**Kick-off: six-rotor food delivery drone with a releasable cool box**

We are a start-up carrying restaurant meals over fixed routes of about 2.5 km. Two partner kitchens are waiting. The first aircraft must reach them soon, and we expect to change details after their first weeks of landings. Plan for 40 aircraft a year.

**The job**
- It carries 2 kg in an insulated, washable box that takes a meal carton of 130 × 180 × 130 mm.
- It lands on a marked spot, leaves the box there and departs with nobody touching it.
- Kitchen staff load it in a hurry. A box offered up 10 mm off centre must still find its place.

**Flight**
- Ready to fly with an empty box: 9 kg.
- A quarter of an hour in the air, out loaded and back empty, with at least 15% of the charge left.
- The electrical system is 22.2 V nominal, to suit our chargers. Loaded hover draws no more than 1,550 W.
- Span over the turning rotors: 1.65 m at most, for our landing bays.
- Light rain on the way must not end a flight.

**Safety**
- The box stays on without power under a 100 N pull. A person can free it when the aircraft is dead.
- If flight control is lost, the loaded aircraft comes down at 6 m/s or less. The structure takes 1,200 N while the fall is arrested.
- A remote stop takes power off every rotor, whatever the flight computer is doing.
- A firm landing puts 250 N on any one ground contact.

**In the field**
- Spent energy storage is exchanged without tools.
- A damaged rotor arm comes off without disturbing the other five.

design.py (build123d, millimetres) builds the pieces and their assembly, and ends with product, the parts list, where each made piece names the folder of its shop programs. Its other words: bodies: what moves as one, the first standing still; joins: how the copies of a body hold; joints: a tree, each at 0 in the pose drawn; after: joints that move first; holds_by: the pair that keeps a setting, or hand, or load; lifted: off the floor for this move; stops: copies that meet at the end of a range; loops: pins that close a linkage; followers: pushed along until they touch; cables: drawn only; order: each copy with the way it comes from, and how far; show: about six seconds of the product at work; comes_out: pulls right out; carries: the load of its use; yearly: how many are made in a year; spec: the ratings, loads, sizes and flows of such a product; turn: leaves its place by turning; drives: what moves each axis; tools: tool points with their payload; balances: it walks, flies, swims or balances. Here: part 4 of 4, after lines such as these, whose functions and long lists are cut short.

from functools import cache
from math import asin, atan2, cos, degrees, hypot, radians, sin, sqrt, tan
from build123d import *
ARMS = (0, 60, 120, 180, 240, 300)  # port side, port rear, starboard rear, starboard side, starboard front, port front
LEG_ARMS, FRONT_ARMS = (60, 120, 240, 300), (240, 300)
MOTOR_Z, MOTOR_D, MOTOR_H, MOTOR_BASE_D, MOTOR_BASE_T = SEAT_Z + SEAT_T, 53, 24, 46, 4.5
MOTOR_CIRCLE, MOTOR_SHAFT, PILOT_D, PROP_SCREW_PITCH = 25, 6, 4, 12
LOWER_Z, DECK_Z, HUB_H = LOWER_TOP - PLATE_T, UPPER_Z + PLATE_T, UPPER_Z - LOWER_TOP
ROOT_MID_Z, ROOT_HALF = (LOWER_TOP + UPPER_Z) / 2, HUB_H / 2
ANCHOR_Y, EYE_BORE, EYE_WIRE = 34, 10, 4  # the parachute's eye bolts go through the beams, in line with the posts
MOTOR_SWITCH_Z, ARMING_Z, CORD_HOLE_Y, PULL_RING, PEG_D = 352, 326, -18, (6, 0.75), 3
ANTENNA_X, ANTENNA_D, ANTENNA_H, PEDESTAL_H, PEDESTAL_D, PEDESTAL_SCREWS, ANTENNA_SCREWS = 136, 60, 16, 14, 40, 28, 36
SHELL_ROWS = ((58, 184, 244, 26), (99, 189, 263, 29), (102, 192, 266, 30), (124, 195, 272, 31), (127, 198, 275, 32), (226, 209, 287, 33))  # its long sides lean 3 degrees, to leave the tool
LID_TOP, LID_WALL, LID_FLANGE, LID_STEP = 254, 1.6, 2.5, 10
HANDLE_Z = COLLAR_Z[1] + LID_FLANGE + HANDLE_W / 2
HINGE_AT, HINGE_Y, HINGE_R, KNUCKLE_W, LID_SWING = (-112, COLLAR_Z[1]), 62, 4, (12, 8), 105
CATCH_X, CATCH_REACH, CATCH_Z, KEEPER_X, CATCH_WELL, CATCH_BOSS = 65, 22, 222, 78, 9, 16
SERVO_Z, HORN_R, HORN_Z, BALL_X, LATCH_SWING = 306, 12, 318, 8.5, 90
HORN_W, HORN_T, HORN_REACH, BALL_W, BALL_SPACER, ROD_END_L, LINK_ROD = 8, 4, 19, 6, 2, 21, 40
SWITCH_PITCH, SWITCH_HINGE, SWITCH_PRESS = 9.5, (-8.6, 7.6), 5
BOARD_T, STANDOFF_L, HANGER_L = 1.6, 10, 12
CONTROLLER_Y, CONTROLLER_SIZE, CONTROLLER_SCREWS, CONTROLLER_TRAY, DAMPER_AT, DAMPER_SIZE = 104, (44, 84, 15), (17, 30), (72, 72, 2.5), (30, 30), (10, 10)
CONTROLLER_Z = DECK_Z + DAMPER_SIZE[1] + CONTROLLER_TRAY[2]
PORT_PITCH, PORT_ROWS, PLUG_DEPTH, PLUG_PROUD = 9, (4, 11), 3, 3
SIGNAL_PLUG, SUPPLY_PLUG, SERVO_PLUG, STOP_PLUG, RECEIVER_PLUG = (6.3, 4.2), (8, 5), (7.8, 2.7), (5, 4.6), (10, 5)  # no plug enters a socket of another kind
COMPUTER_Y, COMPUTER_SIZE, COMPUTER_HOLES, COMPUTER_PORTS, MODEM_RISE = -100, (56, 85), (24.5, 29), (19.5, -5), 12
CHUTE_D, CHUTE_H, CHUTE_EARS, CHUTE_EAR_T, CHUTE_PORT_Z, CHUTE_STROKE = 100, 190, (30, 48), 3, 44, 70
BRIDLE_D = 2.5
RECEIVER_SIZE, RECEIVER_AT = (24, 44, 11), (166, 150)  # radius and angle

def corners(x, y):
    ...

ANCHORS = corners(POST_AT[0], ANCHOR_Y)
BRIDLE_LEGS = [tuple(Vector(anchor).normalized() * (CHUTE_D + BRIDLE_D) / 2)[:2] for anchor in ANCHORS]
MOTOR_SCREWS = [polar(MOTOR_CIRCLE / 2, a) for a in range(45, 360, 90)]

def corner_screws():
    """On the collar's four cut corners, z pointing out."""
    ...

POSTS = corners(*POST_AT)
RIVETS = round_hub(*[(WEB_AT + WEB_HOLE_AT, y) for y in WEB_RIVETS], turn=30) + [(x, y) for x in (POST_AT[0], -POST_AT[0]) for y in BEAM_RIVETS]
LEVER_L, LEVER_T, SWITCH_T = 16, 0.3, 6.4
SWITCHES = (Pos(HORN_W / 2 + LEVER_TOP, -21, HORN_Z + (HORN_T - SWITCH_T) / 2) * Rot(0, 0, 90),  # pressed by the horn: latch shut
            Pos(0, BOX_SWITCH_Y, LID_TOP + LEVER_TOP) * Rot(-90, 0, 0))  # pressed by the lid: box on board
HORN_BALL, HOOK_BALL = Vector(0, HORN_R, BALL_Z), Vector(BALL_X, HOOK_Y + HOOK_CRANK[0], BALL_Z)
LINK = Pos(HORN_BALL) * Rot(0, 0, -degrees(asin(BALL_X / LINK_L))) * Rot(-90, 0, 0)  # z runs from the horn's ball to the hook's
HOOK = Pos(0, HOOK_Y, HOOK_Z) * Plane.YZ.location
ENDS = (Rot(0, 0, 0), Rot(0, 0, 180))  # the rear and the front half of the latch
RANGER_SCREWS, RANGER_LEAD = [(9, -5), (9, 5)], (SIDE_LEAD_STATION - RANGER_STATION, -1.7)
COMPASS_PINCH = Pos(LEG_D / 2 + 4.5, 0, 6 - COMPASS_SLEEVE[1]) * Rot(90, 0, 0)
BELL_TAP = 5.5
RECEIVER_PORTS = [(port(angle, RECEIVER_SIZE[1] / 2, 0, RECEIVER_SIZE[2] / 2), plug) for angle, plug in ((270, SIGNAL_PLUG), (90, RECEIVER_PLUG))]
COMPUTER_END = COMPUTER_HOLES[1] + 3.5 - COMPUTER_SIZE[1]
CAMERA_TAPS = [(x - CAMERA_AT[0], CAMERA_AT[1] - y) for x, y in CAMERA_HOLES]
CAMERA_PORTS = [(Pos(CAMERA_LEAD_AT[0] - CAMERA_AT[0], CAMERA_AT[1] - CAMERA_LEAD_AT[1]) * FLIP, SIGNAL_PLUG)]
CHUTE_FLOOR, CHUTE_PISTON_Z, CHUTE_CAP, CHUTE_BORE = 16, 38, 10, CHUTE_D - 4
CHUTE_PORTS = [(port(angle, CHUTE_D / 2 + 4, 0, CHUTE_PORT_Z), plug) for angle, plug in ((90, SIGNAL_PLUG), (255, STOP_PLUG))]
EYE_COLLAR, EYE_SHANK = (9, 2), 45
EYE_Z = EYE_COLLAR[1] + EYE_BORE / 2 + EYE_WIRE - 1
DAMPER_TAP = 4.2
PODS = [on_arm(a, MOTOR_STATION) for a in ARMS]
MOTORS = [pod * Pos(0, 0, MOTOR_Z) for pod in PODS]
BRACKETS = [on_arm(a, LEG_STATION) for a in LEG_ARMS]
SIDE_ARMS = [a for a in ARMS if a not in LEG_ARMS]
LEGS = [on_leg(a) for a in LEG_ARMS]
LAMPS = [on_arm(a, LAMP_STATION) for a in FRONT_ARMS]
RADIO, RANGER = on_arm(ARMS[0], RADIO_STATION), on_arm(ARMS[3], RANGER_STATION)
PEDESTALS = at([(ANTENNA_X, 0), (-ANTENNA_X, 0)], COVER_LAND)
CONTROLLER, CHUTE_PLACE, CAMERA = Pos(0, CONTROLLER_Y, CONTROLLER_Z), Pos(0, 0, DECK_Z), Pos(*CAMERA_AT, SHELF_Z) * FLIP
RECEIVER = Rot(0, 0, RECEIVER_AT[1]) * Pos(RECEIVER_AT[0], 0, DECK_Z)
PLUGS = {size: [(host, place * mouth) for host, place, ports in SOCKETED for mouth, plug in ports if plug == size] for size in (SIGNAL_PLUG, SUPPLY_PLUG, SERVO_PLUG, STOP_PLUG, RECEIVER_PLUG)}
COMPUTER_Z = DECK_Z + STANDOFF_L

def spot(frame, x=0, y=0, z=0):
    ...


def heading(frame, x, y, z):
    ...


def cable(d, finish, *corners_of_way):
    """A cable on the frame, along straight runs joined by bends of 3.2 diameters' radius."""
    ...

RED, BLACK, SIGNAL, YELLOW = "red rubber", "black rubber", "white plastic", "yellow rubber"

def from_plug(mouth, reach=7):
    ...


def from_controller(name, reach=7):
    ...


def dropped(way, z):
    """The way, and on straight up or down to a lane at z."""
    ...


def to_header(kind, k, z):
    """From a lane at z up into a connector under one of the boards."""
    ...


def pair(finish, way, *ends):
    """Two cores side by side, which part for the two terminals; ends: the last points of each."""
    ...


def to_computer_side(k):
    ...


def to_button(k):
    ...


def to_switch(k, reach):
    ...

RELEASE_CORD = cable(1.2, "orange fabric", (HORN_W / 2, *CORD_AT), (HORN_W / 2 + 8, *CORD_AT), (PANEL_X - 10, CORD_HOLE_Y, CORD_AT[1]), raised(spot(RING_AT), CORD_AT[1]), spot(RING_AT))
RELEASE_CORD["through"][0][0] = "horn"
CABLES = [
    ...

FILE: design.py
    cable(2, SIGNAL, *dropped(from_controller("computer"), ROOT_MID_Z), (-26, -80, ROOT_MID_Z), *dropped(to_computer_side(1)[::-1], ROOT_MID_Z)[::-1]),
    cable(3, BLACK, *dropped(from_plug(CAMERA * CAMERA_PORTS[0][0], 1)[:1], 420), (-18, -168, 420), (-18, -168, COMPUTER_Z + 8), (-18, COMPUTER_Y + COMPUTER_END, COMPUTER_Z + 8)),
    *[cable(3, BLACK, spot(pedestal, z=PEDESTAL_H), spot(pedestal, z=-22), spot(pedestal, 0, -60, -22),
            *[(side * x, y, CONTROLLER_Z + PORT_ROWS[1]) for x, y in ((ANTENNA_X, -60), (ANTENNA_X, 100), (60, 162))], *from_controller(f"antenna {k}", 13)[::-1])
      for k, side, pedestal in zip((1, 2), (1, -1), PEDESTALS)],  # with a loop, so that the cover lifts over the parachute
    cable(2, SIGNAL, *from_controller("receiver", 35), *from_plug(RECEIVER * RECEIVER_PORTS[0][0], 18)[::-1]),
    cable(2, SIGNAL, *dropped(from_controller("parachute")[:1], DECK_Z + CHUTE_PORT_Z), from_plug(CHUTE_PLACE * CHUTE_PORTS[0][0])[0]),
    cable(2, YELLOW, *dropped(from_plug(CHUTE_PLACE * CHUTE_PORTS[1][0], 6.5), 358), *to_header("stop", 0, 358)),
    *pair(YELLOW, [*to_header("stop", 1, 342)[::-1], (80, 0, 342)], *to_button(1)),
    cable(2, YELLOW, *from_plug(RECEIVER * RECEIVER_PORTS[1][0], 10), *dropped([(-132, 40, DECK_Z + RECEIVER_SIZE[2] / 2)], 358), *to_header("receiver", 0, 358)),
    cable(2, RED, *dropped(from_controller("servo"), 345), (30, 45, 320), (34, 0, 300), (34, 0, 285), (10.1, 0, 285)),
    *pair(SIGNAL, [*dropped(from_controller("button"), 336), (40, 90, 330), (84, 20, ARMING_Z)], *to_button(0)),
    *pair(SIGNAL, [*dropped(from_controller("box switch"), 348), (-20, 50, 320)], *to_switch(1, 20)),
    *pair(SIGNAL, [*dropped(from_controller("latch switch"), 338), (-32, -40, 338), (36, -40, 336)], *to_switch(0, 10)),
    RELEASE_CORD,
    *[cable(BRIDLE_D, "orange fabric", (*leg, DECK_Z + CHUTE_H - CHUTE_CAP), (*leg, DECK_Z + 40), (*anchor, DECK_Z + EYE_Z + EYE_BORE / 2 + EYE_WIRE))
      for leg, anchor in zip(BRIDLE_LEGS, ANCHORS)],  # the parachute's bridle; each leg ends in a loop through its eye bolt
]


# ---------------------------------------------------------------- the product

def made(folder, material, finish, **more):
    return {"folder": folder, "material": material, "finish": finish, **more}


def unit(name, material, finish, grams, threads=()):
    return {"bought": name, "material": material, "finish": finish, "grams": grams, **({"threads": list(threads)} if threads else {})}


def standard(name, *pieces, finish="blackened steel"):
    return {piece: {"bought": name, "finish": finish} for piece in pieces}


def tapped(points, z0, z1, d=3, pitch=0.5, male=False):
    return [{"male": male, "d": d, "pitch": pitch, "from": [x, y, z0], "to": [x, y, z1]} for x, y in points]


def names(piece, count, first=1):
    return [f"{piece}-{n}" for n in range(first, first + count)]


def of(k, piece, count=1):
    """The copies of a piece that belong to arm, leg or end k."""
    return names(piece, count, k * count + 1)


def put(what, way=None, travel=20, **more):
    what = [what] if isinstance(what, str) else what
    return {"put": what, **({"from": list(way), "travel": travel} if way else {}), **more}


def group(name, *steps):
    return {"group": name, "steps": list(steps)}


def joined(how, pieces, to):
    return [[piece, to, how] for piece in pieces]


LAMINATE, ALUMINIUM, ALLOY, SHEET, STAINLESS = "phenolic laminate", "aluminium 6061-T6", "aluminium 7075-T6", "aluminium 5052-H32", "stainless steel 304"
ANODISED, PLASTIC = "black anodised", "black plastic"
MOTOR = "brushless outrunner motor 4612, 330 KV, 22.2 V 30 A 700 W, shaft 6"
SERVO = "hobby servo standard 60 g, digital, metal gears 250:1, 6 V, 2 N m, with aluminium horn"
ROD_END = "steel ball link for M3 rod, eye 12, ball bored 3"
SWITCH = "snap-action limit switch with 16 mm lever, 5 A, solder tags"
CHUTE = "parachute launcher 100 x 190 for 15 kg, spring actuator, with fall sensor, cell and cut-out relay"
MOTOR_PARTS = ("Motor base", "Motor stator", "Motor windings", "Motor bell", "Motor magnets")
TUBE_NAMES = [f"Arm tube-{LEG_ARMS.index(a) + 1}" if a in LEG_ARMS else f"Side arm tube-{SIDE_ARMS.index(a) + 1}" for a in ARMS]
BUSH_NAMES = [tube.replace("Arm tube", "Tube bush").replace("arm tube", "tube bush") for tube in TUBE_NAMES]
PLUG_NAMES = {SIGNAL_PLUG: "Signal plug", SUPPLY_PLUG: "Supply plug", SERVO_PLUG: "Servo plug", STOP_PLUG: "Stop plug", RECEIVER_PLUG: "Receiver plug"}
PLUGGED = [(f"{PLUG_NAMES[size]}-{n}", host, mouth) for size, plugs in PLUGS.items() for n, (host, mouth) in enumerate(plugs, 1)]
POWER_PARTS = [*names("Motor socket", 6), *names("Battery socket", 2), *names("Feed connector", 2), "Sense connector-1", *names("Stop connector", 2), "Receiver connector-1"]
REGULATOR_PARTS = [*names("Feed connector", 2, 3), *names("Lead connector", 3), "Servo connector-1", *names("Lamp connector", 2)]
WALL_FOAMS = [*names("Side foam", 2), *names("End foam", 2), *names("Corner foam", 4)]
PROPELLER_NAMES = [f"{('Anticlockwise', 'Clockwise')[k % 2]} propeller-{k // 2 + 1}" for k in range(len(ARMS))]
ABOVE, BELOW, FRONT, REAR = (0, 0, 1), (0, 0, -1), (0, -1, 0), (0, 1, 0)
BOX_DROP, BOX_AWAY = SHELL_ROWS[0][0], 240
LID_OFF = {"latch": LATCH_SWING, "box": BOX_AWAY}
CENTRE = [(0, 0)]

PIECES = {
    "Lower plate": made("lower_plate", ALUMINIUM, ANODISED), "Upper plate": made("upper_plate", ALUMINIUM, ANODISED),
    "Hub web": made("hub_web", SHEET, "aluminium"), "Hub beam": made("hub_beam", SHEET, "aluminium"),
    "Battery tray": made("battery_tray", "PA12", PLASTIC), "Controller tray": made("controller_tray", LAMINATE, PLASTIC), "Switch panel": made("switch_panel", "PA12", PLASTIC),
    "Root saddle": made("root_saddle", ALUMINIUM, ANODISED), "Root cap": made("root_cap", ALUMINIUM, ANODISED),
    "Post": made("post", ALUMINIUM, ANODISED), "Plate spacer": made("plate_spacer", ALUMINIUM, ANODISED), "Cross sleeve": made("cross_sleeve", ALLOY, "aluminium"),
    "Arm tube": made("arm_tube", ALLOY, ANODISED), "Side arm tube": made("side_arm_tube", ALLOY, ANODISED), "Leg tube": made("leg_tube", ALLOY, ANODISED),
    "Tube bush": made("tube_bush", "PA12", PLASTIC), "Side tube bush": made("side_tube_bush", "PA12", PLASTIC), "End bush": made("end_bush", "PA12", PLASTIC),
    "Pod top": made("pod_top", "PA12", PLASTIC), "Pod cover": made("pod_cover", "PA12", PLASTIC),
    "Motor seat": made("motor_seat", ALUMINIUM, ANODISED), "Propeller cap": made("propeller_cap", ALUMINIUM, ANODISED),
    "Leg bracket": made("leg_bracket", "PA12", PLASTIC), "Bracket cap": made("bracket_cap", "PA12", PLASTIC),
    "Rear foot": made("foot", "rubber EPDM", "#a3222e rubber"), "Front foot": made("foot", "rubber EPDM", "black rubber"),
    "Lamp holder": made("lamp_holder", "PA12", PLASTIC), "Radio cradle": made("radio_cradle", "PA12", PLASTIC),
    "Green lens": made("lamp_lens", "PETG", "#1fa04a plastic"), "Red lens": made("lamp_lens", "PETG", "#f0301e plastic"),
    "Green lamp board": made("green_lamp_board", "FR4", "black plastic"), "Red lamp board": made("red_lamp_board", "FR4", "black plastic"),
    "Rangefinder bracket": made("ranger_bracket", "PA12", PLASTIC), "Rangefinder cap": made("ranger_cap", "PA12", PLASTIC),
    "Compass housing": made("compass_housing", "PA12", PLASTIC), "Compass lid": made("compass_lid", "PA12", PLASTIC),
    "Bowl": made("bowl", "ASA", "#8e949a plastic"), "Cover": made("cover", "ASA", "#8e949a plastic"),
    "Cover gasket": made("gasket", "foam", "black rubber"), "Launcher seal": made("launcher_seal", "foam", "black rubber"),
    "Hood": made("hood", "PA12", PLASTIC), "Antenna pedestal": made("antenna_pedestal", "PA12", PLASTIC),
    "Power board": made("power_board", "FR4", "green plastic"), "Regulator board": made("regulator_board", "FR4", "green plastic"),
    "Latch plate": made("latch_plate", ALUMINIUM, ANODISED), "Hook fork": made("hook_fork", ALUMINIUM, ANODISED), "Hook": made("hook", ALLOY, "grey anodised"),
    "Hook pin": made("hook_pin", "stainless steel 303", "stainless steel"), "Guide pin": made("guide_pin", "acetal (POM)", PLASTIC), "Servo mount": made("servo_mount", "PA12", PLASTIC),
    "Servo post": made("servo_post", "PA12", PLASTIC), "Catch guard": made("catch_guard", "PA12", PLASTIC),
    "Box shell": made("box_shell", "HDPE", "#a3222e plastic"), "Box liner": made("box_liner", "HIPS", "white plastic"), "Box collar": made("box_collar", "PA12", "white paint"),
    "Floor foam": made("floor_foam", "foam", "light grey plastic"), "Side foam": made("side_foam", "foam", "light grey plastic"),
    "End foam": made("end_foam", "foam", "light grey plastic"), "Corner foam": made("corner_foam", "foam", "light grey plastic"),
    "Lid foam": made("lid_foam", "foam", "light grey plastic"), "Lid liner": made("lid_liner", "PET", "white plastic"), "Lid seal": made("lid_seal", "foam", "white rubber"),
    "Box lid": made("box_lid", "PA12", "white paint"), "Box handle": made("box_handle", "PA12", "#a3222e paint"),
    "Catch knob": made("catch_knob", "PA12", PLASTIC), "Catch tongue": made("catch_tongue", STAINLESS, "stainless steel"),
    "Striker": made("striker", STAINLESS, "stainless steel"), "Backing plate": made("backing_plate", ALUMINIUM, "aluminium"),

    "Motor base": unit(MOTOR, "aluminium 7075", ANODISED, 18, tapped(MOTOR_SCREWS, 0, MOTOR_BASE_T)),
    "Motor stator": unit(MOTOR, "silicon steel", "grey steel", 60), "Motor windings": unit(MOTOR, "copper", "copper", 38),
    "Motor bearing": unit(MOTOR, "bearing steel", "chrome", 3.8), "Motor magnets": unit(MOTOR, "neodymium", "nickel", 12),
    "Motor bell": unit(MOTOR, "aluminium and steel", ANODISED, 58, tapped([(-PROP_SCREW_PITCH / 2, 0), (PROP_SCREW_PITCH / 2, 0)], MOTOR_H, MOTOR_H - BELL_TAP)),
    "Anticlockwise propeller": unit("propeller 18 x 6.1 inch, anticlockwise", "carbon composite", PLASTIC, 34),
    "Clockwise propeller": unit("propeller 18 x 6.1 inch, clockwise", "carbon composite", PLASTIC, 34),
    "Speed controller": unit("brushless speed controller 6S 40 A, potted, with heat sink", "aluminium", "dark grey anodised", 26),
    "Battery": unit("lithium polymer battery pack 6S 22.2 V 10 Ah 15C, with protection board and thermistor", "pouch cells", "#24304a plastic", 1300),
    "Battery strap": {**unit("hook-and-loop battery strap 20 x 300", "fabric", "black fabric", 5), "flexible": True},
    "Tray pad": unit("self-adhesive silicone pad 12 x 1", "silicone", "black rubber", 0.13), "Pull ring": unit("steel ring 12 x 1.5, stainless", "stainless steel", "blackened steel", 0.5),
    "Arming button": unit("safety push button M12, lit, 5 V", "plastic", PLASTIC, 5, tapped(CENTRE, 0, -13, 12, 0.75, True)),
    "Motor switch": unit("latching push switch M12, 36 V 2 A", "plastic", "#c0281e plastic", 5, tapped(CENTRE, 0, -13, 12, 0.75, True)),
    "Button nut": unit("panel nut M12 x 0.75", "brass", "nickel", 1.3, tapped(CENTRE, 0, 2.5, 12, 0.75)),
    "Flight controller": unit("flight controller 5 V 2.5 W, with two supply inputs, inertial sensors and barometer", "aluminium and plastic", "#d8701c plastic", 73, tapped(corners(*CONTROLLER_SCREWS), 0, 5)),
    "Computer": unit("single-board computer 85 x 56, 5 V 5 W, with heat sink", "circuit board", "green paint", 50),
    "Modem": unit("LTE modem board 65 x 56, 5 V 2 W", "circuit board", "blue paint", 24),
    "Backup receiver": unit("radio control receiver 2.4 GHz, 5 V, with latching relay output and foam tape", "plastic", PLASTIC, 16),
    "Telemetry radio": unit("telemetry radio 900 MHz, 5 V 1 W, with two whip aerials", "aluminium and plastic", PLASTIC, 38),
    "Satellite antenna": unit("GNSS receiver with antenna 60 x 16, 5 V", "plastic", PLASTIC, 40, tapped([(ANTENNA_SCREWS / 2, 0), (-ANTENNA_SCREWS / 2, 0)], 0, 6)),
    "Landing camera": unit("USB camera module 30 x 26, 5 V, with JST GH socket", "aluminium", PLASTIC, 22, tapped(CAMERA_TAPS, 0, 6.5)),
    "Rangefinder": unit("laser rangefinder 28 x 15, 12 m, 5 V", "plastic", PLASTIC, 12, tapped(RANGER_SCREWS, 0, 6)),
    "Compass": unit("magnetometer module 32 x 32, 5 V, with foam tape", "plastic", "blue plastic", 9),
    "Parachute launcher": unit(CHUTE, "carbon tube and steel spring", PLASTIC, 210),
    "Parachute piston": unit(CHUTE, "nylon", PLASTIC, 25), "Parachute pack": unit("parachute canopy 8 m2, packed, with cap and bridle", "nylon", "#c0281e plastic", 375),
    "Servo case": unit(SERVO, "pa6, glass-filled", PLASTIC, 58),
    "Servo horn": unit(SERVO, "aluminium", "#c0281e anodised", 5, tapped([(0, HORN_R), (0, -HORN_R)], HORN_T, 0)),
    "Rod end": unit(ROD_END, "zinc steel", "zinc steel", 4.5, tapped(CENTRE, ROD_END_L, ROD_END_L - 10)), "Rod end ball": unit(ROD_END, "bearing steel", "chrome", 1.5),
    "Switch case": unit(SWITCH, "pbt", PLASTIC, 1.6), "Switch lever": unit(SWITCH, "stainless steel 301", "stainless steel", 0.15),
    "Motor socket": unit("XT60PW-F board socket, 60 A", "nylon and brass", "yellow plastic", 3.5), "Motor plug": unit("XT60-M plug, 60 A", "nylon and brass", "yellow plastic", 3.5),
    "Battery socket": unit("XT90PW-M board socket, 90 A", "nylon and brass", "yellow plastic", 8), "Battery plug": unit("XT90-S anti-spark plug, 90 A", "nylon and brass", "yellow plastic", 8),
    "Tray socket": unit("XT90E-M panel socket, 90 A", "nylon and brass", "yellow plastic", 9),
    "Feed connector": unit("JST VH 2-way board socket with its latching plug, 10 A", "nylon", "white plastic", 1),
    "Lead connector": unit("JST XA 4-way board socket with its latching plug, 3 A a contact", "nylon", "white plastic", 0.7),
    "Stop connector": unit("JST XA 2-way board socket with its latching plug, 3 A", "nylon", "yellow plastic", 0.5),
    "Receiver connector": unit("JST XA 3-way board socket with its latching plug, 3 A", "nylon", "yellow plastic", 0.6),
    "Servo connector": unit("Micro-Fit 2-way board socket with its latching plug, 5 A", "nylon", PLASTIC, 0.8),
    "Sense connector": unit("JST GH 4-way board socket with its latching plug, 1 A", "nylon", "white plastic", 0.2),
    "Lamp connector": unit("JST GH 2-way board socket with its latching plug, 1 A", "nylon", "white plastic", 0.15),
    "Signal plug": unit("JST GH 4-way latching plug, 1 A", "nylon", "white plastic", 0.1), "Supply plug": unit("JST PA 3-way latching plug, 3 A", "nylon", "white plastic", 0.2),
    "Servo plug": unit("keyed servo plug, 3-way, 3 A", "nylon", PLASTIC, 0.2), "Stop plug": unit("JST PA 2-way latching plug, 3 A", "nylon", "yellow plastic", 0.15),
    "Receiver plug": unit("JST PA 4-way latching plug, 3 A", "nylon", "yellow plastic", 0.25),
    "Grommet": unit("soft split cable grommet, 8 hole, 5 bore, for a 1 mm wall", "rubber", "black rubber", 0.2),
    "Compass grommet": {**unit("rubber grommet for an 8 mm hole, 8 x 5, 1.5 mm panel", "rubber", "black rubber", 0.5), "flexible": True},
    "Damper": unit("soft silicone buffer mount 10 x 10 M3, two tapped holes", "silicone and brass", "black rubber", 2, tapped(CENTRE, 0, DAMPER_TAP) + tapped(CENTRE, DAMPER_SIZE[1], DAMPER_SIZE[1] - DAMPER_TAP)),
    "Hub rivet": {**unit("blind rivet 3.2 x 6, dome, aluminium, grip 1.5 to 3.5", "aluminium AlMg3.5", "aluminium", 0.34), "set": True},
    "Eye bolt": unit("forged eye bolt M4 x 45, with collar, eye 10, stainless, breaks at 4 kN", "stainless steel", "stainless steel", 9.5, tapped(CENTRE, -20, -EYE_SHANK, 4, 0.7, True)),
    "Retaining washer": unit("retaining washer M4, 9 x 2, nylon", "nylon", PLASTIC, 0.12),
    "Board standoff": unit("aluminium round spacer M3 x 12, threaded, outside 6", "aluminium", "aluminium", 0.73, tapped(CENTRE, 0, HANGER_L)),
    "Computer standoff": unit("aluminium round spacer M2.5 x 10, threaded, outside 5", "aluminium", "aluminium", 0.4, tapped(CENTRE, 0, STANDOFF_L, 2.5, 0.45)),
    "Modem spacer": unit("aluminium round spacer M2.5 x 12, plain, outside 5", "aluminium", "aluminium", 0.45),
    "Ball spacer": unit("spacer sleeve M3 x 2, outside 5", "brass", "brass", 0.2),
    "Hook bush": unit("flanged plain bush 4 x 5.5 x 4, flange 9.5, plastic", "filled pa6 with solid lubricant", "dark grey plastic", 0.12),
    "Hinge pin": unit("spring pin 3 x 28, stainless", "stainless steel", "stainless steel", 1),
    "Handle screw": unit("shoulder screw 4 x 6, M3, stainless", "stainless steel", "stainless steel", 1.7, tapped(CENTRE, -6, -12, male=True)),
    "Thumb screw": unit("knurled thumb screw M4 x 8, with collar, head 16 x 9.5", "aluminium", ANODISED, 3, tapped(CENTRE, 0, -8, 4, 0.7, True)),
    "Catch washer": unit("large washer M3, 9 x 0.8, stainless", "stainless steel", "stainless steel", 0.35),
    "Lamp tie": unit("zip tie 2.5 wide, 160 long, black", "nylon", PLASTIC, 0.3), "Leg tie": unit("zip tie 2.5 wide, 100 long, black", "nylon", PLASTIC, 0.2),
    "Radio tie": unit("zip tie 3.6 wide, 200 long, black", "nylon", PLASTIC, 0.7),

    **standard("ISO4762 M2x12", "Switch screw"), **standard("ISO4762 M2.5x20", "Modem screw"), **standard("ISO4762 M3x12", "Pod clamp screw", "Horn ball screw"),
    **standard("ISO4762 M3x14", "Hook ball screw", "Pinch screw"), **standard("ISO4762 M3x16", "Propeller screw"), **standard("ISO4762 M3x20", "Pod screw", "Bracket screw"),
    **standard("ISO4762 M3x25", "Outer root screw"), **standard("ISO4762 M3x30", "Inner root screw"), **standard("ISO4762 M3x45", "Cross bolt"), **standard("ISO4762 M4x50", "Hub bolt"),
    **standard("ISO7380 M2.5x5", "Standoff screw"), **standard("ISO7380 M3x5", "Damper foot screw"),
    **standard("ISO7380 M3x6", "Saddle screw", "Root cap screw", "Tray screw", "Bowl screw", "Board screw", "Controller screw", "Damper screw"),
    **standard("ISO7380 M3x8", "Panel screw", "Guard screw", "Motor screw", "Rangefinder screw", "Hood screw", "Camera screw", "Pedestal screw", "Latch screw", "Servo screw"),
    **standard("ISO7380 M3x10", "Antenna screw", "Guide screw"), **standard("ISO7380 M3x25", "Leg bolt"), **standard("ISO7380 M3x35", "Pod bolt"),
    **standard("ISO7380 M4x8", "Parachute screw"), **standard("ISO7380 M4x10", "Latch plate screw", "Striker screw"),
    **standard("TAPPING 2.2x9.5", "Compass lid screw"), **standard("TAPPING 2.9x9.5", "Tray socket screw"), **standard("TAPPING 2.9x13", "Collar screw", "Catch screw"),
    **standard("ISO10511 M3", "Leg nut", "Pinch nut", "Bracket nut", "Pod nut"), **standard("ISO10511 M4", "Eye bolt nut"), **standard("ISO4032 M2", "Switch nut"),
    **standard("ISO7089 M3", "Servo washer", finish="stainless steel"), **standard("ISO2338 5x35", "Bracket dowel", finish="stainless steel"),
    **standard("ISO4035 M3", "Link nut", finish="stainless steel"), **standard("CLINCH M3", "Clinch nut", "Deck nut", "Cross bolt nut", "Panel nut", finish="stainless steel"),
    **standard("ROD M3x40", "Link rod", finish="stainless steel"), **standard("CLINCH M4", "Cover nut", "Parachute nut", finish="stainless steel"),
    **standard("DIN6799 3.2", "Pin clip", finish="stainless steel"), **standard("ORING 10x3", "Catch ring", finish="black rubber"),
    **standard("INSERT M3x6", "Pod insert", "Pedestal insert", "Mount insert", "Post insert", "Guard insert", "Handle insert", finish="brass"),
}


def arm_steps(k):
    """Each arm is finished and wired on the bench, with whatever it carries."""
    up, down, out, back = (heading(PODS[k], *way) for way in (ABOVE, BELOW, (1, 0, 0), (-1, 0, 0)))
    angle = ARMS[k]
    fittings = leg_steps(LEG_ARMS.index(angle)) if angle in LEG_ARMS else RADIO_STEPS if k == 0 else RANGER_STEPS
    lamp = lamp_steps(FRONT_ARMS.index(angle)) if angle in FRONT_ARMS else []
    return [group(f"motor {k + 1}", put([f"{part}-{k + 1}" for part in MOTOR_PARTS] + of(k, "Motor bearing", 2)), put(of(k, "Motor seat"), down), put(of(k, "Motor screw", 4), down)),
            group(f"tube {k + 1}", put(TUBE_NAMES[k]), put(BUSH_NAMES[k], back, 110), put(of(k, "End bush"), out, 30), put(of(k, "Grommet"), down, 6)),
            group(f"pod cover {k + 1}", put(of(k, "Pod cover")), put(of(k, "Speed controller"), up)),
            group(f"arm {k + 1}", put(of(k, "Pod top")), put(of(k, "Pod insert", 4), up), put(f"@motor {k + 1}", up), put(f"@tube {k + 1}", down, 30),
                  put(f"@pod cover {k + 1}", down, 30), put(of(k, "Pod screw", 4) + of(k, "Pod clamp screw", 4), down, 30), put(of(k, "Pod bolt"), up, 40), put(of(k, "Pod nut"), down, 8),
                  *fittings, *lamp)]


def leg_steps(k):
    up, down, along = heading(BRACKETS[k], 0, 0, 1), heading(BRACKETS[k], 0, 0, -1), heading(LEGS[k], 0, 0, -1)
    compass = [put("@compass", along, 230), put("Pinch screw-1", heading(LEGS[k] * COMPASS_PINCH, 0, 0, 1)), put("Pinch nut-1", heading(LEGS[k] * COMPASS_PINCH, 0, 0, -1), 8),
               put("Leg tie-1", in_place="tied")] * (k == 0)
    nuts = [put(of(k, "Bracket nut", 4)[side::2], path=[list(heading(BRACKETS[k], 0, 0, -15)), list(heading(BRACKETS[k], 0, y, 0))]) for side, y in enumerate((-20, 20))]
    return [group(f"leg {k + 1}", put(of(k, "Leg bracket")), put(of(k, "Bracket dowel"), up), put(of(k, "Leg tube"), along, 50), put(of(k, "Leg bolt"), heading(LEGS[k], 0, 1, 0), 30),
                  put(of(k, "Leg nut"), heading(LEGS[k], 0, -1, 0), 8), *compass, put(f"{('Rear', 'Front')[k // 2]} foot-{k % 2 + 1}", along, 35)),
            put(f"@leg {k + 1}", down, 40), put(of(k, "Bracket cap"), up, 30), *nuts, put(of(k, "Bracket screw", 4), up, 35)]


def lamp_steps(k):
    colour, down = ("Green", "Red")[k], heading(LAMPS[k], 0, 0, -1)
    return [group(f"lamp {k + 1}", put(of(k, "Lamp holder")), put(f"{colour} lamp board-1", down), put(f"{colour} lens-1", down)),
            put(f"@lamp {k + 1}", down), put(of(k, "Lamp tie", 2), in_place="tied")]


def hook_steps(k):
    out, back, along = heading(ENDS[k], 1, 0, 0), heading(ENDS[k], -1, 0, 0), ENDS[k] * LINK
    return [group(f"link {k + 1}", put(of(k, "Link rod")), put(f"Link nut-{2 * k + 1}", heading(along, 0, 0, -1), 12), put(f"Link nut-{2 * k + 2}", heading(along, 0, 0, 1), 12),
                  put([f"Rod end-{k + 1}", f"Rod end ball-{k + 1}"], heading(along, 0, 0, -1), 12), put([f"Rod end-{k + 3}", f"Rod end ball-{k + 3}"], heading(along, 0, 0, 1), 12)),
            group(f"hook {k + 1}", put(of(k, "Hook")), put(f"Hook bush-{2 * k + 1}", out), put(f"Hook bush-{2 * k + 2}", back)),
            put(f"@hook {k + 1}", None, path=[list(heading(ENDS[k], 0, 13, 0)), [0, 0, 50]]), put(of(k, "Hook pin"), out, 25), put(of(k, "Pin clip"), ABOVE, 8),
            put(f"Ball spacer-{k + 1}", ABOVE), put(f"Ball spacer-{k + 3}", out), put(f"@link {k + 1}", ABOVE), put(of(k, "Horn ball screw"), ABOVE), put(of(k, "Hook ball screw"), out)]


def rotor_steps(k):
    up = heading(PODS[k], 0, 0, 1)
    return [put(PROPELLER_NAMES[k], up), put(of(k, "Propeller cap"), up), put(of(k, "Propeller screw", 2), up)]


def plug_steps(*hosts):
    return [put(plug, heading(mouth, 0, 0, 1), 20) for plug, host, mouth in PLUGGED if host in hosts]


RANGER_UP, RANGER_DOWN, RADIO_DOWN = heading(RANGER, 0, 0, 1), heading(RANGER, 0, 0, -1), heading(RADIO, 0, 0, -1)
RADIO_STEPS = [put("Radio cradle-1", RADIO_DOWN), put("Telemetry radio-1", RADIO_DOWN), put(names("Radio tie", 2), in_place="tied")]
RANGER_STEPS = [put("@rangefinder", RANGER_DOWN, 30), put("Rangefinder cap-1", RANGER_UP, 30), put(names("Bracket screw", 2, 17), RANGER_UP, 35)]
PORT, STARBOARD = (1, 0, 0), (-1, 0, 0)

ORDER = [
    group("compass lid", put("Compass lid-1"), put("Compass-1", ABOVE)),
    group("compass", put("Compass housing-1"), put("Compass grommet-1", ABOVE, 6), put("@compass lid", BELOW, 30), put(names("Compass lid screw", 4), BELOW)),
    group("rangefinder", put("Rangefinder bracket-1"), put(names("Bracket nut", 2, 17), RANGER_DOWN), put("Rangefinder-1", RANGER_DOWN), put(names("Rangefinder screw", 2), RANGER_UP, 30)),
    *[step for k in range(6) for step in arm_steps(k)],
    group("power board", put("Power board-1"), put(POWER_PARTS, BELOW)),
    group("regulator board", put("Regulator board-1"), put(REGULATOR_PARTS, BELOW)),
    group("controller", put("Flight controller-1"), put("Controller tray-1", BELOW), put(names("Controller screw", 4), BELOW)),
    group("deck", put("Upper plate-1"), put(names("Deck nut", 12) + names("Cover nut", 6) + names("Parachute nut", 4), BELOW), put(names("Root cap", 6), BELOW), put(names("Root cap screw", 12), ABOVE),
          put(names("Damper", 4) + names("Computer standoff", 4), ABOVE), put(names("Damper foot screw", 4) + names("Standoff screw", 4), BELOW)),
    *[group(f"tray {k + 1}", put(of(k, "Battery tray")), put(of(k, "Tray socket"), ABOVE), put(of(k, "Tray socket screw", 2), ABOVE)) for k in range(2)],
    group("panel", put("Switch panel-1"), put(["Arming button-1", "Motor switch-1"], PORT, 35), put(names("Button nut", 2), STARBOARD)),
    group("servo post", put("Servo post-1"), put(names("Post insert", 2), BELOW), put(names("Post insert", 2, 3), ABOVE)),
    group("guard", put("Catch guard-1"), put(names("Guard insert", 2), ABOVE)),
    group("servo", put("Servo mount-1"), put(names("Mount insert", 4), BELOW), put(names("Mount insert", 2, 5), ABOVE), put(["Servo case-1", "Servo horn-1"], ABOVE, 45),
          put(names("Servo washer", 2), ABOVE), put(names("Servo screw", 2), ABOVE), put("@servo post", BELOW, 35), put(names("Servo washer", 2, 3), ABOVE), put(names("Servo screw", 2, 3), ABOVE),
          put(names("Switch nut", 2), PORT, 9), put(["Switch case-1", "Switch lever-1"], ABOVE), put(names("Switch screw", 2), ABOVE),
          put(names("Switch nut", 2, 3), BELOW, 9), put(["Switch case-2", "Switch lever-2"], REAR), put(names("Switch screw", 2, 3), REAR)),
    *[step for k in range(2) for step in hook_steps(k)[:2]],
    group("latch", put("Latch plate-1"), put(names("Clinch nut", 4), ABOVE), put(names("Hook fork", 2), ABOVE), put("@servo", ABOVE, 35), put(names("Latch screw", 10), BELOW),
          put(names("Guide pin", 4), BELOW), put("@guard", BELOW), put(names("Guide screw", 4) + names("Guard screw", 2), ABOVE), *[step for k in range(2) for step in hook_steps(k)[2:]]),
    group("hood", put("Hood-1"), put("Landing camera-1", BELOW, 40), put(names("Camera screw", 2), ABOVE, 12), *plug_steps("Landing camera-1")),

    *[group(f"antenna {k + 1}", put(of(k, "Antenna pedestal")), put(of(k, "Pedestal insert", 2), BELOW), put(of(k, "Satellite antenna"), ABOVE), put(of(k, "Antenna screw", 2), BELOW, 30)) for k in range(2)],
    group("cover", put("Cover-1"), put("@antenna 1", ABOVE), put("@antenna 2", ABOVE), put(names("Pedestal screw", 4), BELOW),
          put(names("Thumb screw", 6), ABOVE), put(names("Retaining washer", 6), BELOW)),
    group("liner", put("Box liner-1"), *[put(foam, (x, y, 0)) for foam, (x, y) in zip(WALL_FOAMS, [(1, 0), (-1, 0), (0, -1), (0, 1), *corners(1, 1)])], put("Floor foam-1", BELOW)),
    group("knob", put("Catch knob-1"), put("Catch ring-1", BELOW, 35)),
    group("lid", put("Box lid-1"), put("Handle insert-1", REAR), put("Handle insert-2", FRONT), put(names("Backing plate", 2), BELOW, 25), put(names("Striker", 2), ABOVE), put(names("Striker screw", 4), ABOVE),
          put("Lid foam-1", BELOW), put("Lid liner-1", BELOW), put("@knob", ABOVE, 40), put("Box handle-1", ABOVE, 25), put("Handle screw-1", REAR), put("Handle screw-2", FRONT)),
    group("box top", put("Box collar-1"), put("Lid seal-1", ABOVE), put("@lid", ABOVE, 40), put("Hinge pin-1", FRONT, 32), put("Hinge pin-2", REAR, 32),
          put("Catch tongue-1", BELOW), put("Catch washer-1", BELOW), put("Catch screw-1", BELOW)),
    group("box", put("Box shell-1"), put("@liner", ABOVE, 180), put("@box top", ABOVE, 30), *[put(f"Collar screw-{k + 1}", heading(place, 0, 0, 1)) for k, place in enumerate(corner_screws())]),

    put("Lower plate-1"), put(names("Cross bolt nut", 6), BELOW), put(names("Panel nut", 2) + names("Root saddle", 6), ABOVE), put(names("Saddle screw", 12), BELOW),
    put(names("Board standoff", 8), BELOW), put(names("Board screw", 8), ABOVE), put(names("Hub web", 6) + names("Hub beam", 2), ABOVE), put(names("Hub rivet", len(RIVETS)), BELOW, 10),
    put("@deck", ABOVE, 30), put(names("Hub rivet", len(RIVETS), len(RIVETS) + 1), ABOVE, 10),
    *[put(f"Plate spacer-{n}", path=[[0.35 * x, -0.1 * y, 0], [0, 0, 45]]) for n, (x, y) in enumerate(POSTS + ANCHORS, 1)],
    put(names("Hub bolt", 4) + names("Eye bolt", 4), ABOVE, 55), put(names("Eye bolt nut", 4) + names("Post", 4), BELOW),
    *[step for k in range(6) for step in (put(f"@arm {k + 1}", heading(PODS[k], 1, 0, 0), 85), put(of(k, "Cross sleeve"), ABOVE, 45),
                                          put(of(k, "Inner root screw", 2) + of(k, "Outer root screw", 2) + of(k, "Cross bolt"), ABOVE, 55))],
    put("@power board", BELOW), put("@regulator board", BELOW), put(names("Board screw", 8, 9), BELOW),
    put(names("Motor plug", 3), PORT, 10), put(names("Motor plug", 3, 4), STARBOARD, 10), put("Battery plug-1", REAR, 12), put("Battery plug-2", FRONT, 12),
    put("@panel", BELOW), put(names("Panel screw", 2), BELOW), put("@latch", BELOW, 70), put(names("Latch plate screw", 4), BELOW), put("Pull ring-1", path=[[0, 0, 3], [20, 0, 0]]),
    put("@tray 1", ABOVE), put("@tray 2", ABOVE), put(names("Tray screw", 8), ABOVE), put(names("Tray pad", 8), ABOVE),
    put("Backup receiver-1", ABOVE), put("@controller", ABOVE), put(names("Damper screw", 4), ABOVE),
    put("Computer-1", ABOVE), put(names("Modem spacer", 4), ABOVE), put("Modem-1", ABOVE), put(names("Modem screw", 4), ABOVE, 25),
    put(["Parachute launcher-1", "Parachute piston-1"], ABOVE, 50), put(names("Parachute screw", 4), ABOVE), put("Parachute pack-1", ABOVE, 150),
    *plug_steps("Flight controller-1", "Parachute launcher-1", "Backup receiver-1"),
    put("Bowl-1", BELOW, 200), put(names("Bowl screw", 4), BELOW), put("@hood", FRONT, 100), put(names("Hood screw", 4), ABOVE),
    put(names("Battery", 2), ABOVE, 70), put(names("Battery strap", 4), in_place="threaded"), put(names("Battery plug", 2, 3), ABOVE, 12),
    put("Cover gasket-1", ABOVE, 200), put("Launcher seal-1", ABOVE, 130), put("@cover", ABOVE, 200),
    *[step for k in range(6) for step in rotor_steps(k)],
    put("@box", BELOW, 50),  # the latch is opened for this step and shut after it
]

# Every screw, stud and plain nut in metal but the thumb screws gets thread locker, which is not listed
# The four screws of a root clamp are tightened to 0.6 N m, which grips the tube at 85 MPa; the cross bolt takes its full 1.3 N m on its sleeve
JOINS = [
    ["Compass housing-1", "Leg tube-1", "clamp"],
    *[join for k in range(6) for join in joined("press", of(k, "Pod insert", 4), f"Pod top-{k + 1}")],
    *[join for k, tube in enumerate(TUBE_NAMES) for join in joined("glue", [BUSH_NAMES[k], *of(k, "End bush"), *of(k, "Pod top")], tube) + joined("glue", of(k, "Speed controller"), f"Pod cover-{k + 1}")],
    *[[f"Leg tube-{k}", f"Leg bracket-{k}", "glue"] for k in range(1, 5)],
    *[join for k in range(2) for join in joined("press", of(k, "Pedestal insert", 2), f"Antenna pedestal-{k + 1}") + joined("press", of(k, "Hook bush", 2), f"Hook-{k + 1}")],
    *joined("press", names("Mount insert", 6), "Servo mount-1"), *joined("press", names("Post insert", 4), "Servo post-1"),
    *joined("press", names("Guard insert", 2), "Catch guard-1"), *joined("press", names("Handle insert", 2), "Box lid-1"),
    *joined("press", names("Deck nut", 12) + names("Cover nut", 6) + names("Parachute nut", 4), "Upper plate-1"), *joined("press", names("Cross bolt nut", 6) + names("Panel nut", 2), "Lower plate-1"),
    *joined("press", names("Clinch nut", 4), "Latch plate-1"), *joined("press", names("Hinge pin", 2), "Box collar-1"),
    *[[f"Pin clip-{k}", f"Hook pin-{k}", "snap"] for k in (1, 2)],
    *[[f"{('Rear', 'Front')[k // 2]} foot-{k % 2 + 1}", f"Leg tube-{k + 1}", "press"] for k in range(4)],
    *[[f"{colour} {part}-1", f"Lamp holder-{k}", "glue"] for k, colour in ((1, "Green"), (2, "Red")) for part in ("lamp board", "lens")],
    *[[tie, piece, "tie"] for k in range(2) for tie in of(k, "Lamp tie", 2) for piece in (f"Lamp holder-{k + 1}", TUBE_NAMES[k + 4])],
    *[[tie, piece, "tie"] for tie in names("Radio tie", 2) for piece in ("Telemetry radio-1", "Radio cradle-1", TUBE_NAMES[0])], ["Leg tie-1", "Leg tube-1", "tie"],
    *[[strap, f"{piece}-{k + 1}", "tie"] for k in range(2) for strap in of(k, "Battery strap", 2) for piece in ("Battery", "Battery tray")],
    *[join for k in range(2) for join in joined("glue", of(k, "Tray pad", 4), f"Battery tray-{k + 1}")],
    *joined("solder", POWER_PARTS, "Power board-1"), *joined("solder", REGULATOR_PARTS, "Regulator board-1"),
    *[[f"{kind} plug-{n}", f"{kind} socket-{n}", "press"] for kind, count in (("Motor", 6), ("Battery", 2)) for n in range(1, count + 1)],
    *[[f"Battery plug-{n + 2}", f"Tray socket-{n}", "press"] for n in (1, 2)], *[[plug, host, "press"] for plug, host, _ in PLUGGED],
    ["Pull ring-1", "Switch panel-1", "rests"],
    ["Parachute pack-1", "Parachute piston-1", "rests"],  # its cap also clips onto the launcher
    ["Compass-1", "Compass lid-1", "glue"], ["Backup receiver-1", "Upper plate-1", "glue"], ["Cover gasket-1", "Upper plate-1", "glue"],
    ["Launcher seal-1", "Parachute launcher-1", "glue"], *joined("glue", ["Lid foam-1", "Lid liner-1"], "Box lid-1"), *joined("glue", ["Lid seal-1", "Box liner-1"], "Box collar-1"),
    *joined("glue", WALL_FOAMS + ["Floor foam-1"], "Box liner-1"),
]

SPIN = {f"rotor {k + 1}": 1 - 2 * (k % 2) for k in range(6)}

product = {
    "name": "Six-rotor food delivery drone",
    "yearly": 40,
    "pieces": PIECES,
    "bodies": {
        "frame": ["Lower plate-1"],
        **{f"rotor {k + 1}": [*of(k, "Motor bell"), *of(k, "Motor magnets"), PROPELLER_NAMES[k], *of(k, "Propeller cap"), *of(k, "Propeller screw", 2)] for k in range(6)},
        "horn": ["Servo horn-1", *names("Ball spacer", 2), *names("Rod end ball", 2), *names("Horn ball screw", 2)],
        **{f"link {k + 1}": [*of(k, "Link rod"), *of(k, "Link nut", 2), f"Rod end-{k + 1}", f"Rod end-{k + 3}"] for k in range(2)},
        **{f"hook {k + 1}": [*of(k, "Hook"), *of(k, "Hook bush", 2), f"Ball spacer-{k + 3}", f"Rod end ball-{k + 3}", *of(k, "Hook ball screw")] for k in range(2)},
        "latch switch": ["Switch lever-1"], "box switch": ["Switch lever-2"],
        "box": ["Box shell-1", "Box liner-1", "Box collar-1", "Lid seal-1", "Floor foam-1", *WALL_FOAMS, *names("Collar screw", 4), *names("Hinge pin", 2)],
        "lid": ["Box lid-1", "Lid foam-1", "Lid liner-1", "Catch ring-1", *names("Striker", 2), *names("Backing plate", 2), *names("Striker screw", 4), *names("Handle insert", 2), *names("Handle screw", 2)],
        "handle": ["Box handle-1"],
        "catch": ["Catch knob-1", "Catch tongue-1", "Catch washer-1", "Catch screw-1"],
        "parachute": ["Parachute piston-1", "Parachute pack-1"],
    },
    "joins": JOINS,
    "joints": [
        *[{"name": rotor, "type": "hinge", "on": "frame", "moves": rotor, "at": spot(motor, z=10), "axis": heading(motor, 0, 0, 1)} for rotor, motor in zip(SPIN, MOTORS)],
        {"name": "latch", "type": "hinge", "on": "frame", "moves": "horn", "at": [0, 0, SERVO_Z + 6], "axis": BELOW, "range": [0, LATCH_SWING]},
        *[{"name": f"hook {k + 1}", "type": "hinge", "on": "frame", "moves": f"hook {k + 1}", "at": spot(end * HOOK), "axis": heading(end, 1, 0, 0), "range": [-0.5, 28]} for k, end in enumerate(ENDS)],
        *[{"name": f"link {k + 1}", "type": "ball", "on": "horn", "moves": f"link {k + 1}", "at": spot(end * LINK), "axis": ABOVE, "range": {"tilt": [-13, 13], "lean": [-13, 13], "turn": [-5, 110]}} for k, end in enumerate(ENDS)],
        *[{"name": name, "type": "hinge", "on": "frame", "moves": name, "at": spot(switch, *SWITCH_HINGE, SWITCH_T / 2), "axis": heading(switch, 0, 0, 1), "range": [0, 12.5 - SWITCH_PRESS]}
          for name, switch in zip(("latch switch", "box switch"), SWITCHES)],
        {"name": "box", "type": "slide", "on": "frame", "moves": "box", "at": [0, 0, LID_TOP], "axis": BELOW, "range": [0, BOX_AWAY], "after": {"latch": LATCH_SWING},
         "comes_out": True, "lifted": True, "holds_by": ["Hook-1", "Striker-1"]},
        {"name": "lid", "type": "hinge", "on": "box", "moves": "lid", "at": [HINGE_AT[0], 0, HINGE_AT[1]], "axis": FRONT, "range": [0, LID_SWING], "after": {**LID_OFF, "catch": 90}, "lifted": True},
        {"name": "catch", "type": "hinge", "on": "lid", "moves": "catch", "at": [CATCH_X, 0, CATCH_Z + 10], "axis": ABOVE, "range": [0, 90], "after": LID_OFF, "lifted": True,
         "holds_by": ["Catch ring-1", "Catch knob-1"]},
        {"name": "handle", "type": "hinge", "on": "lid", "moves": "handle", "at": [0, 0, HANDLE_Z], "axis": FRONT, "range": [0, 90], "after": LID_OFF, "lifted": True, "holds_by": "hand"},
        # The piston stops in the launcher, and only the pack flies on
        {"name": "parachute", "type": "slide", "on": "frame", "moves": "parachute", "at": [0, 0, DECK_Z + CHUTE_H / 2], "axis": ABOVE, "range": [0, CHUTE_STROKE], "comes_out": True},
    ],
    "loops": [{"between": [f"link {k + 1}", f"hook {k + 1}"], "type": "ball", "at": spot(end, *HOOK_BALL), "axis": heading(end, 1, 0, 0)} for k, end in enumerate(ENDS)],
    "followers": [{"joint": "latch switch", "between": ["Switch lever-1", "Servo horn-1"], "toward": 1}, {"joint": "box switch", "between": ["Switch lever-2", "Box lid-1"], "toward": 1}],
    "stops": [{"joint": "latch", "at": 0, "between": ["Servo horn-1", "Servo mount-1"]}, {"joint": "lid", "at": 0, "between": ["Box lid-1", "Box collar-1"]},
              {"joint": "lid", "at": LID_SWING, "between": ["Box lid-1", "Box collar-1"]}, *[{"joint": "handle", "at": angle, "between": ["Box handle-1", "Box lid-1"]} for angle in (0, 90)],
              *[{"joint": "catch", "at": angle, "between": ["Catch knob-1", "Box lid-1"]} for angle in (0, 90)]],
    "drives": [
        *[{"joint": rotor, "by": [f"Motor base-{k}", f"Motor bell-{k}"], "rated": 0.5, "peak": 0.87, "speed": 36000} for k, rotor in enumerate(SPIN, 1)],
        {"joint": "latch", "by": ["Servo case-1", "Servo horn-1"], "rated": 0.65, "peak": 2, "speed": 330},
        {"joint": "parachute", "by": ["Parachute launcher-1", "Parachute piston-1"], "rated": 100, "peak": 200, "speed": 8000},
    ],
    "tools": [{"on": "Box liner-1", "at": [0, 0, 130], "payload_kg": 2}],
    "balances": True,
    "carries": [{"on": ["Box liner-1"], "newtons": 20}],
    "cables": CABLES,
    "order": ORDER,
    "show": [
        {"light": True, "move": {rotor: 1080 * sense for rotor, sense in SPIN.items()}, "seconds": 1.8, "steady": True},
        {"move": {**{rotor: 1440 * sense for rotor, sense in SPIN.items()}, "latch": LATCH_SWING}, "seconds": 1.2, "steady": True},
        {"move": {**{rotor: 1680 * sense for rotor, sense in SPIN.items()}, "box": BOX_DROP}, "seconds": 0.8, "steady": True},
        {"move": {rotor: 2880 * sense for rotor, sense in SPIN.items()}, "seconds": 1.8, "steady": True},
        {"move": {"parachute": CHUTE_STROKE}, "seconds": 0.5},
    ],
    "spec": {
        "grams": 9000,
        "volts": 22.2, "watts": 1550, "run_hours": 0.25,  # the limit; by calculation 1570 W in hover, loaded, and 1210 W empty: out loaded and back empty, a quarter of an hour leaves a fifth of the charge
        "loads": [{"on": "Box liner-1", "newtons": 100, "way": BELOW},  # the latch holds this without power
                  {"on": "Motor base-1", "newtons": 40, "way": ABOVE},  # one rotor's full thrust
                  *[{"on": bolt, "newtons": 300, "way": ABOVE} for bolt in names("Eye bolt", 4)],  # the canopy opens with 1200 N
                  {"on": "Rear foot-1", "newtons": 250, "way": ABOVE}],  # a firm landing
        "work": [{"drive": "latch", "by": "motor", "out": "hook 1", "travel": 26, "newtons": 300, "rated": 2000}],
    },
}
